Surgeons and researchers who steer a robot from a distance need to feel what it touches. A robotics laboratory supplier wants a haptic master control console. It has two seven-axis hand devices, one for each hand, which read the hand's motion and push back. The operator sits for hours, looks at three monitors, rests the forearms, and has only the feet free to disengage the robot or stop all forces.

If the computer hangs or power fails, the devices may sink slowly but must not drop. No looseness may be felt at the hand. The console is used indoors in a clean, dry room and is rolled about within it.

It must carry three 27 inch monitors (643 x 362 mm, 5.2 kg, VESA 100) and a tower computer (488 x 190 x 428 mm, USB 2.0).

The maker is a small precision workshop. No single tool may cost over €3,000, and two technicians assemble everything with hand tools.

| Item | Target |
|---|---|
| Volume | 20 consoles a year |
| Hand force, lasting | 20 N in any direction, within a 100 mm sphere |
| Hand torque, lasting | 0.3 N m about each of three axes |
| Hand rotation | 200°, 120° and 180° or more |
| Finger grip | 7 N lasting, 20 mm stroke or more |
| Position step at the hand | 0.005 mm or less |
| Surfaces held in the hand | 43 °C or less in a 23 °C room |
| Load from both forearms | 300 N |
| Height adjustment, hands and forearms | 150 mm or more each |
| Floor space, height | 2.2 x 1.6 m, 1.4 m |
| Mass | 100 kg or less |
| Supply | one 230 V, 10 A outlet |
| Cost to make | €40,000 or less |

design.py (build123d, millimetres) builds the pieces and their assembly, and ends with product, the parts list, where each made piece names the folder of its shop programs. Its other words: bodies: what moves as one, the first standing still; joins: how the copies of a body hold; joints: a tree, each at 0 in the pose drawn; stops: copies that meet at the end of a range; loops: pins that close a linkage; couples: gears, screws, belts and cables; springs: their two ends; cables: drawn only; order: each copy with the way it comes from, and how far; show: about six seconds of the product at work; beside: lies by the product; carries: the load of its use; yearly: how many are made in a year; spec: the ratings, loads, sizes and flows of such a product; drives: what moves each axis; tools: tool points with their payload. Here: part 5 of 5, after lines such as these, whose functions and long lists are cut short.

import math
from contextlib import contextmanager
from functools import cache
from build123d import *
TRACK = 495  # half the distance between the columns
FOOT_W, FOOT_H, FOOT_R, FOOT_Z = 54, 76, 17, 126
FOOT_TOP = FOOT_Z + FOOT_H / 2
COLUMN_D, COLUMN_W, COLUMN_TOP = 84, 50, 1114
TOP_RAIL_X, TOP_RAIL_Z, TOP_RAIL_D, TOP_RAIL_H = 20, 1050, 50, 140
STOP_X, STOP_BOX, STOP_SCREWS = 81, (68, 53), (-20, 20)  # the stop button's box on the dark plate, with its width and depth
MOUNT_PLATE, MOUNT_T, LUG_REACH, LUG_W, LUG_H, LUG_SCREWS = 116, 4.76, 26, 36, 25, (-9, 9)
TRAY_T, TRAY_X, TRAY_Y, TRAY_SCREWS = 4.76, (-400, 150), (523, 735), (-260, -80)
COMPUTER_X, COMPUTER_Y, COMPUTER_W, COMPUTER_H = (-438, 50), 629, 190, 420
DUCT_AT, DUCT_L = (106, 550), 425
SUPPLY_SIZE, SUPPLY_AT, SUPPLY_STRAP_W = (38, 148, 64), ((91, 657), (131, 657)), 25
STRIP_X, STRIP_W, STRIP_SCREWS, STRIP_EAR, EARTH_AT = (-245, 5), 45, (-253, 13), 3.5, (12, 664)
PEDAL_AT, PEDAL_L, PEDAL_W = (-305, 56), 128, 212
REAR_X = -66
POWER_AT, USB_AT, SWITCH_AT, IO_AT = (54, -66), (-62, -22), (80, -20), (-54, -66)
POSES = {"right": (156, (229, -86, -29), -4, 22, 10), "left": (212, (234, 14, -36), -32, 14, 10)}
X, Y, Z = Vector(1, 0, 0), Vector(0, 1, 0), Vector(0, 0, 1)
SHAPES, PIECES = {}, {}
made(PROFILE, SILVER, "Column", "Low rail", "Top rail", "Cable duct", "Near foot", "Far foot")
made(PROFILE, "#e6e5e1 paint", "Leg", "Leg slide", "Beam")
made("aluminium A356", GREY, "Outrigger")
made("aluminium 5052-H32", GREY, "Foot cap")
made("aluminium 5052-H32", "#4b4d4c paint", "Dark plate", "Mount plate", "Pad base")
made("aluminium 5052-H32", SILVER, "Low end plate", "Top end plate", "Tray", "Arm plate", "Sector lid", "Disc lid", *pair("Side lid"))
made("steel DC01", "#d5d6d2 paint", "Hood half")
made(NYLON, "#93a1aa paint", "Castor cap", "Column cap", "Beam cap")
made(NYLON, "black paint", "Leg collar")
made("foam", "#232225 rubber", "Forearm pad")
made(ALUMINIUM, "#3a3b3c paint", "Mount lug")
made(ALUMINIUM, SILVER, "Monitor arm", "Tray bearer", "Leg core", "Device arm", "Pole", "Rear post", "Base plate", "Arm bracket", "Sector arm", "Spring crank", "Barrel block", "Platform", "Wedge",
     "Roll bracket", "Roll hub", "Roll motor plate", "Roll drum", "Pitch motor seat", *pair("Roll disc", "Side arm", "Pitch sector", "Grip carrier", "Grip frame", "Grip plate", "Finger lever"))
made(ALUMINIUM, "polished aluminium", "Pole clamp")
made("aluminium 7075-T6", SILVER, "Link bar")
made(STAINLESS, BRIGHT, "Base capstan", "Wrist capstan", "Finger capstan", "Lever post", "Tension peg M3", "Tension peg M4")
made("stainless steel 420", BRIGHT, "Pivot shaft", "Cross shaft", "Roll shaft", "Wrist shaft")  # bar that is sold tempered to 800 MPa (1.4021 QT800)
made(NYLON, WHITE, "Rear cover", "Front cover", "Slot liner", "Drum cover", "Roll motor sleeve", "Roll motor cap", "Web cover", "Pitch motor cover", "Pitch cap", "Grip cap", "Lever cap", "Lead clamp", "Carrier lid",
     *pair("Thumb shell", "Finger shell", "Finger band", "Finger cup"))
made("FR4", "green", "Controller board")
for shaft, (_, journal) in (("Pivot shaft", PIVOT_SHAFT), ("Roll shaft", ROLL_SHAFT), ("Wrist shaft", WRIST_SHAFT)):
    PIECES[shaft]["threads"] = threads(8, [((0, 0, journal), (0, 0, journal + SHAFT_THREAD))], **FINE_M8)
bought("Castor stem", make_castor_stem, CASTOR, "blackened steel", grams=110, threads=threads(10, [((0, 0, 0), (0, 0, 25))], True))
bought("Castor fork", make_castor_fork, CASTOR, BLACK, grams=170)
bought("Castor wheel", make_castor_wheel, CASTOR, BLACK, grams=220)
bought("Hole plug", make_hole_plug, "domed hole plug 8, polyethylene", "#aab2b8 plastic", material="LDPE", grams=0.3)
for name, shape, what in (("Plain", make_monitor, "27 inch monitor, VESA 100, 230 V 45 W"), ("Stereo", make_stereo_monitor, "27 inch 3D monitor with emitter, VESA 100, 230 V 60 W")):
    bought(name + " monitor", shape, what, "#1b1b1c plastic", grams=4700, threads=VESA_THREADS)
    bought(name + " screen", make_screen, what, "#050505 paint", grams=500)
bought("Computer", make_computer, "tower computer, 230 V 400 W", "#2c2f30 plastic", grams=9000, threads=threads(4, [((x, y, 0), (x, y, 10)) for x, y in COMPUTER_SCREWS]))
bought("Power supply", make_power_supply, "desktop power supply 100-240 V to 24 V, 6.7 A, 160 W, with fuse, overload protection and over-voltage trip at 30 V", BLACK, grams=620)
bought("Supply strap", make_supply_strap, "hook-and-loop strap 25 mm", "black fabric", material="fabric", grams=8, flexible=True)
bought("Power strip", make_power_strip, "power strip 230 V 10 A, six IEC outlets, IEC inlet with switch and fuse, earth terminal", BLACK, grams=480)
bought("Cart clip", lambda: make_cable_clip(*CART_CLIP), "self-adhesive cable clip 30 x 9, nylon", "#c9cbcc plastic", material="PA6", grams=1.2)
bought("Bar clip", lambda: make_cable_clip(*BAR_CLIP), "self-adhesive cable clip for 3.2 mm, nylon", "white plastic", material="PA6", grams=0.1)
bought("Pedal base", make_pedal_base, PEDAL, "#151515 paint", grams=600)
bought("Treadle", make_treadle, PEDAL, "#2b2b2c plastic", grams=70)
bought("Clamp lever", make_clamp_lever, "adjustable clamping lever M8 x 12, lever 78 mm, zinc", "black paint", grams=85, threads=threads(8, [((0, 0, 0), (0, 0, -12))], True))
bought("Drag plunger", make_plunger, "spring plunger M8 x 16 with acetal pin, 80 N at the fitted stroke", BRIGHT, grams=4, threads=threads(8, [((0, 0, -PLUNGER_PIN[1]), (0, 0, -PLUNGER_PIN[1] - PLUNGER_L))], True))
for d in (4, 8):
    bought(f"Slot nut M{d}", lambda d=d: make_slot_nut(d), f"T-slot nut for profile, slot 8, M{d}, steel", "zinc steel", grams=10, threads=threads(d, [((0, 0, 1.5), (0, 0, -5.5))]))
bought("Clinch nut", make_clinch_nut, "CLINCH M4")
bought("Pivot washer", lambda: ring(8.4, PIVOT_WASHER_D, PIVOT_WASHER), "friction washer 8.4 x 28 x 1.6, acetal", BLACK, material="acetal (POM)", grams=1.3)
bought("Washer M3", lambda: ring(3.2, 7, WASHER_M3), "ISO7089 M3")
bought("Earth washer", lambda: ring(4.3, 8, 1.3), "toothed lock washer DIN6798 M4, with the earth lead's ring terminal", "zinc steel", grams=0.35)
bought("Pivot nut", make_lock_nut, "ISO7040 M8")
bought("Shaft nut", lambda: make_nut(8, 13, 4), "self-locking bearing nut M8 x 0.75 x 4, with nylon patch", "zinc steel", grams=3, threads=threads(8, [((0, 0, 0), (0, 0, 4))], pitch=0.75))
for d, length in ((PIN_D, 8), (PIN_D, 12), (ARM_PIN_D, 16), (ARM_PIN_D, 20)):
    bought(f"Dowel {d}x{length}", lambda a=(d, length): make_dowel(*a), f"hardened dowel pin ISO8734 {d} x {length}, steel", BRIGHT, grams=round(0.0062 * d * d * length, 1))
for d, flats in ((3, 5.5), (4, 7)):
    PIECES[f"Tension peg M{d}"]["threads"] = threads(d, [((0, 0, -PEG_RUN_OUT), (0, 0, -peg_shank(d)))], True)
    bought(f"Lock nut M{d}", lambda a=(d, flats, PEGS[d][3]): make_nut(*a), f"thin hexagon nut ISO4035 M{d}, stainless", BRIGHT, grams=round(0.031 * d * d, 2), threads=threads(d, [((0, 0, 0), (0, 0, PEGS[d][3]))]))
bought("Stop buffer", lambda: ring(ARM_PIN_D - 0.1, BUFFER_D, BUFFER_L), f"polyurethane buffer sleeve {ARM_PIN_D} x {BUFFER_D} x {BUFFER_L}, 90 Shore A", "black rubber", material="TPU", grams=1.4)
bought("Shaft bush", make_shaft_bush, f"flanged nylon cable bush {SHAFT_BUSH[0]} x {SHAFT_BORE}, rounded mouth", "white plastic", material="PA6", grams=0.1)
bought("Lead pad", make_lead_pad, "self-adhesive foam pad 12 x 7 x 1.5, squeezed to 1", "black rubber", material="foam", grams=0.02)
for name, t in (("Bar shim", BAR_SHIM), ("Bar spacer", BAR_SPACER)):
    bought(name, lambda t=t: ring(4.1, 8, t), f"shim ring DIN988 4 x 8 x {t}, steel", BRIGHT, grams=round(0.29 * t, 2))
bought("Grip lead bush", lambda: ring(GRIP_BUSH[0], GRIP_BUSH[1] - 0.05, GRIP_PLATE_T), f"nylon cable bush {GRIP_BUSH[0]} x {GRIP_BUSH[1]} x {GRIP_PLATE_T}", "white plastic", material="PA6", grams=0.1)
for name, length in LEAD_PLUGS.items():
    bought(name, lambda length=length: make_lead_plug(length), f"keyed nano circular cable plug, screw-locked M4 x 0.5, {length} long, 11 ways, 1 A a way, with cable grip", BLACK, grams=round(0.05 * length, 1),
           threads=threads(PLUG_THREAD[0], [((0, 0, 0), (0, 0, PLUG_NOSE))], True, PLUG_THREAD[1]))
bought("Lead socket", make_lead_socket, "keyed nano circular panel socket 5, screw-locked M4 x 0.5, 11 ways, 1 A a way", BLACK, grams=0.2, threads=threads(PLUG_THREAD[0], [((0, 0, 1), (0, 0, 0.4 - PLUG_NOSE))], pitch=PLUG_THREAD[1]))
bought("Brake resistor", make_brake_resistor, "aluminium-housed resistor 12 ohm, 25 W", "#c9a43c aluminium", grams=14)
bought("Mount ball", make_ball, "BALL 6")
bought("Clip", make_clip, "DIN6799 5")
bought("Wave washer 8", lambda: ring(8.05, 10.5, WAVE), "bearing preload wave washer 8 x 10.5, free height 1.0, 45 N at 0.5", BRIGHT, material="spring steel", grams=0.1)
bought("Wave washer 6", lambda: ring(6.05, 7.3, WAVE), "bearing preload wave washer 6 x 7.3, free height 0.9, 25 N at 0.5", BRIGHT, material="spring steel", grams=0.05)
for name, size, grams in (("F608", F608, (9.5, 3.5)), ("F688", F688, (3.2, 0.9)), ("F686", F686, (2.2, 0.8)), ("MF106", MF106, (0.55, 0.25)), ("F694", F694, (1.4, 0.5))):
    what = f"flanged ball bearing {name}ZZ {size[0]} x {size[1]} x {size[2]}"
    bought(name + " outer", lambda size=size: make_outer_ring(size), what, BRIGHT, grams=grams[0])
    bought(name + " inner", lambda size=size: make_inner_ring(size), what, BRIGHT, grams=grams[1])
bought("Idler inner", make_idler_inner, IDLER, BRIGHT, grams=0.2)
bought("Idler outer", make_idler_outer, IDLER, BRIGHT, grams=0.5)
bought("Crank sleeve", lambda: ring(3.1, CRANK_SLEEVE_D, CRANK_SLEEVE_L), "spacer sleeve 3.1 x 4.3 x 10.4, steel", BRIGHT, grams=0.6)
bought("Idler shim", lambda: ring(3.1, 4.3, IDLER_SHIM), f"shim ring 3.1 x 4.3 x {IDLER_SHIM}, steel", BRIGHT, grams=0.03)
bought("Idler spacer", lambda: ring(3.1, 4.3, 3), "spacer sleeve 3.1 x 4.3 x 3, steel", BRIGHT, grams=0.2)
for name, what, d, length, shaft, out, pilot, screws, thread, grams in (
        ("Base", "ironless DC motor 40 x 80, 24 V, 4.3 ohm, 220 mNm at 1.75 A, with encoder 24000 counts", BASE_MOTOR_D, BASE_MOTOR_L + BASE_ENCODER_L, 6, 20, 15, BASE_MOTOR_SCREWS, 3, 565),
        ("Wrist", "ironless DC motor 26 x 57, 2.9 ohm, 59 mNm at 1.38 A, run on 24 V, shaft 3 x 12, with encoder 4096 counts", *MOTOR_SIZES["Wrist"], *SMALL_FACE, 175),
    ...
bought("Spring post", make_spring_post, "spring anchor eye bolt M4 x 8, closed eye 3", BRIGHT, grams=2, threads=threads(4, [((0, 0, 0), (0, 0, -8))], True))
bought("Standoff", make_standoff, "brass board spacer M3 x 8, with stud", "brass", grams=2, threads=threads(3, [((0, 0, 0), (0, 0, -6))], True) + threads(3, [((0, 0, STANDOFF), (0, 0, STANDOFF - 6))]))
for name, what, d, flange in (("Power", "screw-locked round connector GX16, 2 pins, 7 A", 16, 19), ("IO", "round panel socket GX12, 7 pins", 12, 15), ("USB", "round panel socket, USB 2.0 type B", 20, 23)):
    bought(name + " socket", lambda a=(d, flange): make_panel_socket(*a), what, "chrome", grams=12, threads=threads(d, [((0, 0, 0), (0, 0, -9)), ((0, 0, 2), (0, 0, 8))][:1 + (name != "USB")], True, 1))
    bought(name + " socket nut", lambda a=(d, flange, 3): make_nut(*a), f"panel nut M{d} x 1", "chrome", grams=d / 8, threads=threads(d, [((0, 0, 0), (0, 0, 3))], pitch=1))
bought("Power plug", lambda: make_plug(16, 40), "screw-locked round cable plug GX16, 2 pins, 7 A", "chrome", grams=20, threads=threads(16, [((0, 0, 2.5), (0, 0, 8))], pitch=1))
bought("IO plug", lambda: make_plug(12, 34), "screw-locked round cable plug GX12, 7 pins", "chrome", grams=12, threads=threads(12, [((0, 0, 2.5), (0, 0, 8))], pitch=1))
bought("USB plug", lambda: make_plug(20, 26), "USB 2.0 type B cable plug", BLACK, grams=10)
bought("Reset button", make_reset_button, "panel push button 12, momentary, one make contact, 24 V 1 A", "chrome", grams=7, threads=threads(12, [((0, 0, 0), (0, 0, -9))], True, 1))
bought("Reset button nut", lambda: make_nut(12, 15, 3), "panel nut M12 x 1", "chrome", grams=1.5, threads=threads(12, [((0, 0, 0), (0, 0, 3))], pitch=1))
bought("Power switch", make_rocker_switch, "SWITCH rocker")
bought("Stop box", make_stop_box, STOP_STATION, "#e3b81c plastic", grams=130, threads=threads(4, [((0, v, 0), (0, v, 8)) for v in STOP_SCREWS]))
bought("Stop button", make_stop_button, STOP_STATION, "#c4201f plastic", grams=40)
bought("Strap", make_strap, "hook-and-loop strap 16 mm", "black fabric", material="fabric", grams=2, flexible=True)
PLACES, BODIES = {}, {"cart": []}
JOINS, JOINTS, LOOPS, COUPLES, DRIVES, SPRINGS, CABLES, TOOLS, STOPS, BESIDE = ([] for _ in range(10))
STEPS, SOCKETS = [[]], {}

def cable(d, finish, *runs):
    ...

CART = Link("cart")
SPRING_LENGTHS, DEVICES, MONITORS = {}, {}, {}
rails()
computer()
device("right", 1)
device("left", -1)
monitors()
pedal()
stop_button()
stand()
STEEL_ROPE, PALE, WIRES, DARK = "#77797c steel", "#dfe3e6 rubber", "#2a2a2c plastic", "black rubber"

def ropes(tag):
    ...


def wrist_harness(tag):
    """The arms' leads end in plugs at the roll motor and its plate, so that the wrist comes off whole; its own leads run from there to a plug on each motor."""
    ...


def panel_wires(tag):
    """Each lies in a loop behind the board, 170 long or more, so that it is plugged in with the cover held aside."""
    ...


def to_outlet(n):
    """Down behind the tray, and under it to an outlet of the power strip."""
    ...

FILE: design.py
def cart_leads():
    rear, round_duct, outside = COMPUTER_X[1], DUCT_AT[0] + COLUMN_D / 2 + 14, TRACK + COLUMN_W / 2 + 5.5
    for n, (tag, (x, y)) in enumerate(zip(POSES, SUPPLY_AT)):
        base = DEVICES[tag][0]
        for d, at, length, s in ((5, POWER_AT, 40, 0), (4, USB_AT, 26, 7)):
            start = base.via(((REAR_X - length, *at), -X), ((REAR_X - length - 14, *at), -X))
            if tag == "right":
                face = COLUMN_W / 2 - TRACK + 6
                run = CART.via(((-100, -505, 680 + 4 * s), (0.6, 0.6, -0.6)), ((s - 14, face, 560), -Z), ((s - 14, face, 260), -Z), ((26 + s, -445, 175), (0.3, 0.7, -1)), ((27, -380, FOOT_Z + s), Y), ((27, 380, FOOT_Z + s), Y),
                               ((110, 470, 185 + s), (1, 0.5, 0.3)), ((round_duct + s, 560, 230), (0, 1, 0.8)))
            else:
                run = CART.via(((-70, 590 + s, 700), (1, 0, -0.3)), ((round_duct + s - 30, 600 + s, 600), (0.3, 0, -1)))
            end = ((x, y - 50, FOOT_TOP + TRAY_T + SUPPLY_SIZE[2]), -Z) if d == 5 else ((rear, 640, 420 + 20 * n), -X)
            cable(d, DARK, start, run, CART.via(end))
    for n, (tag, link) in enumerate(MONITORS.items()):
        for mains in (0, 1):
            s, under = 7.2 * mains, TOP_RAIL_Z - TOP_RAIL_H / 2 - 5.5
            start, x, down = link.via(((-LUG_REACH, 3 * s, -90), (1, 0, -0.3))), 9 + 14.4 * (n % 2) + s, COLUMN_D / 2 + 8 + 15 * n + s
            ahead = {"middle": [((x, 60, under - 20), (0.3, 1, 0.2)), ((x, 160, under), Y)], "right": [((s - 85, -520, 925), (0.4, 1, 0)), ((s - 62, -465, 935), (0.7, 1, 0.3)), ((x, -380, under), Y), ((x, -40, under), Y)],
                     "left": [((-170, 585 + s, 850), (0.3, -0.2, -1)), ((-70, outside + 14, 755 + s), (1, -0.4, -0.5)), ((-10, outside, 736 + s), X)]}[tag]
            along = [] if tag == "left" else [((x, 340, under), Y), ((down, 440, under - 40), (0.2, 1, -1)), ((down, 500, 820), -Z)]
            end = to_outlet(n) if mains else CART.via(((rear, 670 + 12 * n, 520), -X))
            cable(7 - mains, DARK, start, CART.via(*ahead, *along, ((100 + s, 600 + 12 * n, 640), (0.2, 0.4, -1))), end)
    cable(6, DARK, CART.via(((rear, 700, 560), X), ((100, 705, 520), (1, 0, -1.5))), to_outlet(3))
    for n, (x, y) in enumerate(SUPPLY_AT):
        cable(6, DARK, CART.via(((x, y + SUPPLY_SIZE[1] / 2, FOOT_TOP + 30), Y), ((x, TRAY_Y[1] + 24, FOOT_TOP), -Z)), to_outlet(4 + n)[-2:])
    cable(3, "#8fb52a rubber", CART.via(((STRIP_X[1], COMPUTER_Y + 12, FOOT_TOP - 25), X), ((EARTH_AT[0] - 4, EARTH_AT[1], FOOT_TOP - 2), (1, 0, 0.2))))
    x, y, fork = PEDAL_AT[0] + PEDAL_L / 2, PEDAL_AT[1], ((45, 400, 90), (0.1, 1, 1))
    cable(4, DARK, CART.via(((x, y, 10), X), ((-200, 92, 2), (0.6, 1, 0)), ((-143, 147, 2), (1, 0.4, 0)), ((-30, 152, 2), (1, 0.3, 0)), ((22, 260, 2), Y), fork))
    face, z = COLUMN_W / 2 - TRACK + 6, FOOT_Z - 7
    branches = {"right": (((38, 408, z - 4), (-0.5, -0.3, 0.8)), ((27, 380, z), -Y), ((27, -380, z), -Y), ((19, -445, 175), (-0.3, -0.7, 1)), ((-21, face, 260), Z), ((-21, face, 560), Z), ((-90, -480, 660), (-0.7, 0, 0.7))),
                "left": (((110, 465, 205), (1, 0.5, 0.4)), ((round_duct, 560, 260), (0, 0.5, 1)), ((round_duct - 37, 593, 620), (-0.3, 0, 1)), ((-70, 583, 690), (-1, 0, 0.2)))}
    for tag, run in branches.items():  # the pedal's lead forks behind the low rail, to the I/O socket of each device and to the stop button
        cable(3, DARK, CART.via(fork, *run), DEVICES[tag][0].via(((REAR_X - 48, *IO_AT), X), ((REAR_X - 34, *IO_AT), X)))
    cable(3, DARK, CART.via(fork, ((38, 408, z - 9), (-0.5, -0.3, 0.8)), ((27, 380, z - 5), -Y), ((27, -375, z - 5), -Y), ((45, -420, 140), (0.1, -0.6, 1)), ((41, -447, 185), (-0.4, -0.4, 1)), ((0, face, 265), Z), ((0, face, 810), Z),
                            ((50, -462, 900), (0.7, -0.3, 0.7)), ((STOP_X, -496, 985), Z), ((STOP_X, -496, TOP_RAIL_Z - STOP_BOX[0] / 2), Z)))


for hand_name in POSES:
    ropes(hand_name)
    wrist_harness(hand_name)
    panel_wires(hand_name)
cart_leads()


def copies(name):
    shape = SHAPES[name]()
    return [place * shape for place in PLACES[name]]


def both_hands(moves):
    return {f"{tag} {joint}": value for tag, values in zip(POSES, zip(*moves.values())) for joint, value in zip(moves, values)}


AXES = ("arm 1", "arm 2", "arm 3", "roll", "pitch", "yaw", "finger")

product = {
    "name": "Haptic master console with two seven-axis hand devices",
    "yearly": 20,
    "pieces": {name: PIECES[name] for name in PLACES},
    "bodies": BODIES,
    "joins": JOINS,
    "joints": JOINTS,
    "loops": LOOPS,
    "stops": STOPS,
    "couples": COUPLES,
    "drives": DRIVES,
    "tools": TOOLS,
    "springs": SPRINGS,
    # Mains: 230 V, 10 A at the power strip's fused inlet, and from its outlets to the computer, the three monitors and the two supplies.
    # The strip's earth goes to a bare spot of the tray, and on through the frame's screws. The wall lead is unplugged.
    # Each hand device: 24 V, 6.7 A from its own supply, by the power lead, the panel socket, an 8 A fuse and the rocker switch to the controller.
    # On the controller: 24 V through a soft-start transistor and a 10 A contactor to seven H-bridges; 5 V, 1 A from a step-down module (42 V at most), and from that 3.3 V, 0.4 A for the processor and the encoders.
    # Held at their limits all at once the motors and bridges take 130 W, 5.6 A with the logic; in motion the processor, which measures each current, keeps the sum under 150 W.
    # A bridge (0.2 ohm, 0.3 hot) carries its motor's current all the time: an arm's loses 0.8 W at the lasting current and 2.1 W at the limit, 65 K over the air in the cover.
    # What the hand drives back goes, from 26.5 V on, through a chopper and plug J13 to the brake resistor on the base plate (58 W while it is on).
    # Arms 1 to 3: motor (1.75 A, limited to 2.65 A) and encoder by the black lead through the base plate, to plugs J1, J7 and J3.
    # Roll: motor (1.38 A, limited to 1.94 A) and encoder by the pale cable of chain 1, to J2. Pitch (1 A, 1.49 A): by that of chain 2 and through the roll shaft, to J6.
    # Yaw (1.12 A, 1.64 A) and finger (0.455 A, 0.74 A): by that of chain 3 and through the roll, pitch and yaw shafts, to J4 and J5; the yaw motor's thermistor in its lead, to J15. In the small plugs each motor pole has two ways.
    # Stop: the left treadle and the stop button each has a break contact for each device, by the I/O socket and J11, in series with the coils of the contactor,
    # the six brake relays (three arms, roll, pitch and yaw) and a relay that holds itself.
    # So has a watchdog, which lets go 10 ms after the processor's last pulse. The foot, the button, a hung or resetting processor, a pulled pedal lead or the rocker switch each
    # take the 24 V off all seven bridges, by the contactor and by the transistor, and short the motors of arms, roll, pitch and yaw, so that they sink onto the stops against their own braking.
    # The loop stays open when the foot lifts or the stop button is released, until the reset button on the rear cover (J14) is pressed. The contactor then closes without current, and 40 ms later the
    # transistor charges the bridges' 330 uF with 2.5 A. The processor reads the voltage behind each of the two, and starves the watchdog if either has failed to open.
    # The right treadle is the clutch, on an input of each controller. There are no friction brakes.
    # Both controllers and the three monitors go to the computer. The tungsten ropes are the seven capstan drives of each device.
    "cables": CABLES,
    "beside": BESIDE,
    "order": STEPS[0],
    "show": [
        {"move": both_hands({"arm 1": (30, 20), "arm 2": (-35, -5), "arm 3": (35, -15), "pitch": (-20, -15), "finger": (-13, -13)}), "seconds": 1.5},
        {"move": both_hands({"arm 1": (15, -15), "arm 2": (-55, -25), "arm 3": (15, -40), "roll": (60, 70), "yaw": (45, 45), "finger": (13, 13)}), "seconds": 1.5},
        {"move": both_hands({"arm 1": (50, 25), "arm 2": (-45, -15), "arm 3": (45, -10), "roll": (-55, -30), "pitch": (-50, -45), "yaw": (-20, -20)}), "seconds": 1.8},
        {"move": both_hands({axis: (0, 0) for axis in AXES}), "seconds": 1.4},
    ],
    "carries": [{"on": ["Forearm pad-1", "Forearm pad-2"], "newtons": 300}],  # an operator who leans on both forearms
    "spec": {"grams": 92000, "volts": 230, "watts": 885},
}

if __name__ == "__main__":
    assembly = Compound(children=[
        *copies("Near foot"),  # Near foot
        *copies("Column"),  # Column
        *copies("Cap screw M8x95"),  # Cap screw M8x95
        *copies("Foot cap"),  # Foot cap
        *copies("Dowel 5x16"),  # Dowel 5x16
        *copies("Outrigger"),  # Outrigger
        *copies("Cap screw M8x30"),  # Cap screw M8x30
        *copies("Castor stem"),  # Castor stem
        *copies("Castor fork"),  # Castor fork
        *copies("Castor wheel"),  # Castor wheel
        *copies("Castor cap"),  # Castor cap
        *copies("Hole plug"),  # Hole plug
        *copies("Slot nut M8"),  # Slot nut M8
        *copies("Column cap"),  # Column cap
        *copies("Device arm"),  # Device arm
        *copies("Arm plate"),  # Arm plate
        *copies("Countersunk screw M8x25"),  # Countersunk screw M8x25
        *copies("Button screw M8x18"),  # Button screw M8x18
        *copies("Pole"),  # Pole
        *copies("Cap screw M10x50"),  # Cap screw M10x50
        *copies("Low rail"),  # Low rail
        *copies("Low end plate"),  # Low end plate
        *copies("Top rail"),  # Top rail
        *copies("Slot nut M4"),  # Slot nut M4
        *copies("Dark plate"),  # Dark plate
        *copies("Top end plate"),  # Top end plate
        *copies("Button screw M6x18"),  # Button screw M6x18
        *copies("Button screw M8x16"),  # Button screw M8x16
        *copies("Far foot"),  # Far foot
        *copies("Cart clip"),  # Cart clip
        *copies("Tray"),  # Tray
        *copies("Tray bearer"),  # Tray bearer
        *copies("Button screw M6x14"),  # Button screw M6x14
        *copies("Computer"),  # Computer
        *copies("Button screw M4x12"),  # Button screw M4x12
        *copies("Hood half"),  # Hood half
        *copies("Clinch nut"),  # Clinch nut
        *copies("Button screw M4x10"),  # Button screw M4x10
        *copies("Cable duct"),  # Cable duct
        *copies("Button screw M8x20"),  # Button screw M8x20
        *copies("Power supply"),  # Power supply
        *copies("Supply strap"),  # Supply strap
        *copies("Power strip"),  # Power strip
        *copies("Button screw M4x8"),  # Button screw M4x8
        *copies("Earth washer"),  # Earth washer
        *copies("Button screw M4x6"),  # Button screw M4x6
        *copies("Cap screw M6x20"),  # Cap screw M6x20
        *copies("Base plate"),  # Base plate
        *copies("Rear post"),  # Rear post
        *copies("Mount ball"),  # Mount ball
        *copies("Cap screw M5x16"),  # Cap screw M5x16
        *copies("Slot liner"),  # Slot liner
        *copies("Button screw M3x12"),  # Button screw M3x12
        *copies("Arm bracket"),  # Arm bracket
        *copies("Dowel 3x12"),  # Dowel 3x12
        *copies("Dowel 5x20"),  # Dowel 5x20
        *copies("Stop buffer"),  # Stop buffer
        *copies("Base motor"),  # Base motor
        *copies("Base rotor"),  # Base rotor
        *copies("Base capstan"),  # Base capstan
        *copies("Cap screw M3x12"),  # Cap screw M3x12
        *copies("F608 outer"),  # F608 outer
        *copies("F608 inner"),  # F608 inner
        *copies("Sector arm"),  # Sector arm
        *copies("Pivot shaft"),  # Pivot shaft
        *copies("Sector lid"),  # Sector lid
        *copies("Button screw M2.5x6"),  # Button screw M2.5x6
        *copies("Lock nut M4"),  # Lock nut M4
        *copies("Tension peg M4"),  # Tension peg M4
        *copies("F686 outer"),  # F686 outer
        *copies("F686 inner"),  # F686 inner
        *copies("Cross shaft"),  # Cross shaft
        *copies("Wave washer 6"),  # Wave washer 6
        *copies("Clip"),  # Clip
        *copies("Wave washer 8"),  # Wave washer 8
        *copies("Shaft nut"),  # Shaft nut
        *copies("Spring crank"),  # Spring crank
        *copies("Set screw M3x4"),  # Set screw M3x4
        *copies("Crank sleeve"),  # Crank sleeve
        *copies("Washer M3"),  # Washer M3
        *copies("Button screw M3x16"),  # Button screw M3x16
        *copies("Shaft bush"),  # Shaft bush
        *copies("Cap screw M4x16"),  # Cap screw M4x16
        *copies("Spring post"),  # Spring post
        *copies("Balance spring right"),  # Balance spring right
        *copies("Front cover"),  # Front cover
        *copies("Brake resistor"),  # Brake resistor
        *copies("Pan screw M3x8"),  # Pan screw M3x8
        *copies("Standoff"),  # Standoff
        *copies("Controller board"),  # Controller board
        *copies("Pan screw M3x6"),  # Pan screw M3x6
        *copies("Rear cover"),  # Rear cover
        *copies("Power socket"),  # Power socket
        *copies("Power socket nut"),  # Power socket nut
        *copies("IO socket"),  # IO socket
        *copies("IO socket nut"),  # IO socket nut
        *copies("USB socket"),  # USB socket
        *copies("USB socket nut"),  # USB socket nut
        *copies("Reset button"),  # Reset button
        *copies("Reset button nut"),  # Reset button nut
        *copies("Power switch"),  # Power switch
        *copies("Pole clamp"),  # Pole clamp
        *copies("Button screw M8x30"),  # Button screw M8x30
        *copies("Platform"),  # Platform
        *copies("Barrel block"),  # Barrel block
        *copies("Countersunk screw M3x10"),  # Countersunk screw M3x10
        *copies("Wedge"),  # Wedge
        *copies("Dowel 3x8"),  # Dowel 3x8
        *copies("Cap screw M3x10"),  # Cap screw M3x10
        *copies("Lead clamp"),  # Lead clamp
        *copies("Cap screw M2x10"),  # Cap screw M2x10
        *copies("Bar shim"),  # Bar shim
        *copies("Link bar"),  # Link bar
        *copies("F694 outer"),  # F694 outer
        *copies("F694 inner"),  # F694 inner
        *copies("Bar spacer"),  # Bar spacer
        *copies("Bar clip"),  # Bar clip
        *copies("Button screw M4x14"),  # Button screw M4x14
        *copies("Roll bracket"),  # Roll bracket
        *copies("Roll hub"),  # Roll hub
        *copies("F688 outer"),  # F688 outer
        *copies("F688 inner"),  # F688 inner
        *copies("Roll motor plate"),  # Roll motor plate
        *copies("Lead socket"),  # Lead socket
        *copies("Wrist motor"),  # Wrist motor
        *copies("Wrist rotor"),  # Wrist rotor
        *copies("Wrist capstan"),  # Wrist capstan
        *copies("Countersunk screw M2x8"),  # Countersunk screw M2x8
        *copies("Countersunk screw M2.5x8"),  # Countersunk screw M2.5x8
        *copies("Roll motor sleeve"),  # Roll motor sleeve
        *copies("Button screw M2.5x10"),  # Button screw M2.5x10
        *copies("Roll motor cap"),  # Roll motor cap
        *copies("Long lead plug"),  # Long lead plug
        *copies("Lead plug"),  # Lead plug
        *copies("Web cover"),  # Web cover
        *copies("Roll disc"),  # Roll disc
        *copies("Roll shaft"),  # Roll shaft
        *copies("Disc lid"),  # Disc lid
        *copies("Lead pad"),  # Lead pad
        *copies("Roll drum"),  # Roll drum
        *copies("Set screw M3x5"),  # Set screw M3x5
        *copies("Lock nut M3"),  # Lock nut M3
        *copies("Tension peg M3"),  # Tension peg M3
        *copies("Drum cover"),  # Drum cover
        *copies("Cap screw M2.5x6"),  # Cap screw M2.5x6
        *copies("Side arm"),  # Side arm
        *copies("Pitch motor seat"),  # Pitch motor seat
        *copies("Pitch motor"),  # Pitch motor
        *copies("Pitch rotor"),  # Pitch rotor
        *copies("Pitch motor cover"),  # Pitch motor cover
        *copies("Pan screw M2x5"),  # Pan screw M2x5
        *copies("Idler spacer"),  # Idler spacer
        *copies("Idler inner"),  # Idler inner
        *copies("Idler outer"),  # Idler outer
        *copies("Idler shim"),  # Idler shim
        *copies("Pan screw M3x10"),  # Pan screw M3x10
        *copies("Pitch sector"),  # Pitch sector
        *copies("Wrist shaft"),  # Wrist shaft
        *copies("Grip carrier"),  # Grip carrier
        *copies("Countersunk screw M2.5x10"),  # Countersunk screw M2.5x10
        *copies("Carrier lid"),  # Carrier lid
        *copies("Side lid"),  # Side lid
        *copies("Countersunk screw M2x5"),  # Countersunk screw M2x5
        *copies("Pitch cap"),  # Pitch cap
        *copies("Cap screw M2.5x8"),  # Cap screw M2.5x8
        *copies("Grip frame"),  # Grip frame
        *copies("Yaw motor"),  # Yaw motor
        *copies("Yaw rotor"),  # Yaw rotor
        *copies("Grip plate"),  # Grip plate
        *copies("Lever post"),  # Lever post
        *copies("Grip lead bush"),  # Grip lead bush
        *copies("Grip motor"),  # Grip motor
        *copies("Grip rotor"),  # Grip rotor
        *copies("Finger capstan"),  # Finger capstan
        *copies("Finger lever"),  # Finger lever
        *copies("MF106 outer"),  # MF106 outer
        *copies("MF106 inner"),  # MF106 inner
        *copies("Finger cup"),  # Finger cup
        *copies("Tapping screw 2.2x13"),  # Tapping screw 2.2x13
        *copies("Strap"),  # Strap
        *copies("Lever cap"),  # Lever cap
        *copies("Countersunk screw M2x14"),  # Countersunk screw M2x14
        *copies("Finger band"),  # Finger band
        *copies("Thumb shell"),  # Thumb shell
        *copies("Finger shell"),  # Finger shell
        *copies("Tapping screw 2.2x9.5"),  # Tapping screw 2.2x9.5
        *copies("Grip cap"),  # Grip cap
        *copies("Pan screw M2x6"),  # Pan screw M2x6
        *copies("Power plug"),  # Power plug
        *copies("IO plug"),  # IO plug
        *copies("USB plug"),  # USB plug
        *copies("Balance spring left"),  # Balance spring left
        *copies("Roll disc left"),  # Roll disc left
        *copies("Side arm left"),  # Side arm left
        *copies("Pitch sector left"),  # Pitch sector left
        *copies("Grip carrier left"),  # Grip carrier left
        *copies("Side lid left"),  # Side lid left
        *copies("Grip frame left"),  # Grip frame left
        *copies("Grip plate left"),  # Grip plate left
        *copies("Finger lever left"),  # Finger lever left
        *copies("Finger cup left"),  # Finger cup left
        *copies("Finger band left"),  # Finger band left
        *copies("Thumb shell left"),  # Thumb shell left
        *copies("Finger shell left"),  # Finger shell left
        *copies("Mount plate"),  # Mount plate
        *copies("Mount lug"),  # Mount lug
        *copies("Countersunk screw M6x16"),  # Countersunk screw M6x16
        *copies("Cap screw M4x14"),  # Cap screw M4x14
        *copies("Pivot washer"),  # Pivot washer
        *copies("Stereo monitor"),  # Stereo monitor
        *copies("Stereo screen"),  # Stereo screen
        *copies("Cap screw M4x12"),  # Cap screw M4x12
        *copies("Cap screw M8x65"),  # Cap screw M8x65
        *copies("Pivot nut"),  # Pivot nut
        *copies("Monitor arm"),  # Monitor arm
        *copies("Cap screw M8x60"),  # Cap screw M8x60
        *copies("Plain monitor"),  # Plain monitor
        *copies("Plain screen"),  # Plain screen
        *copies("Pedal base"),  # Pedal base
        *copies("Treadle"),  # Treadle
        *copies("Stop box"),  # Stop box
        *copies("Stop button"),  # Stop button
        *copies("Beam"),  # Beam
        *copies("Leg slide"),  # Leg slide
        *copies("Beam cap"),  # Beam cap
        *copies("Pad base"),  # Pad base
        *copies("Forearm pad"),  # Forearm pad
        *copies("Button screw M5x10"),  # Button screw M5x10
        *copies("Set screw M4x8"),  # Set screw M4x8
        *copies("Drag plunger"),  # Drag plunger
        *copies("Leg"),  # Leg
        *copies("Leg core"),  # Leg core
        *copies("Leg collar"),  # Leg collar
        *copies("Cap screw M8x25"),  # Cap screw M8x25
        *copies("Clamp lever"),  # Clamp lever
    ])
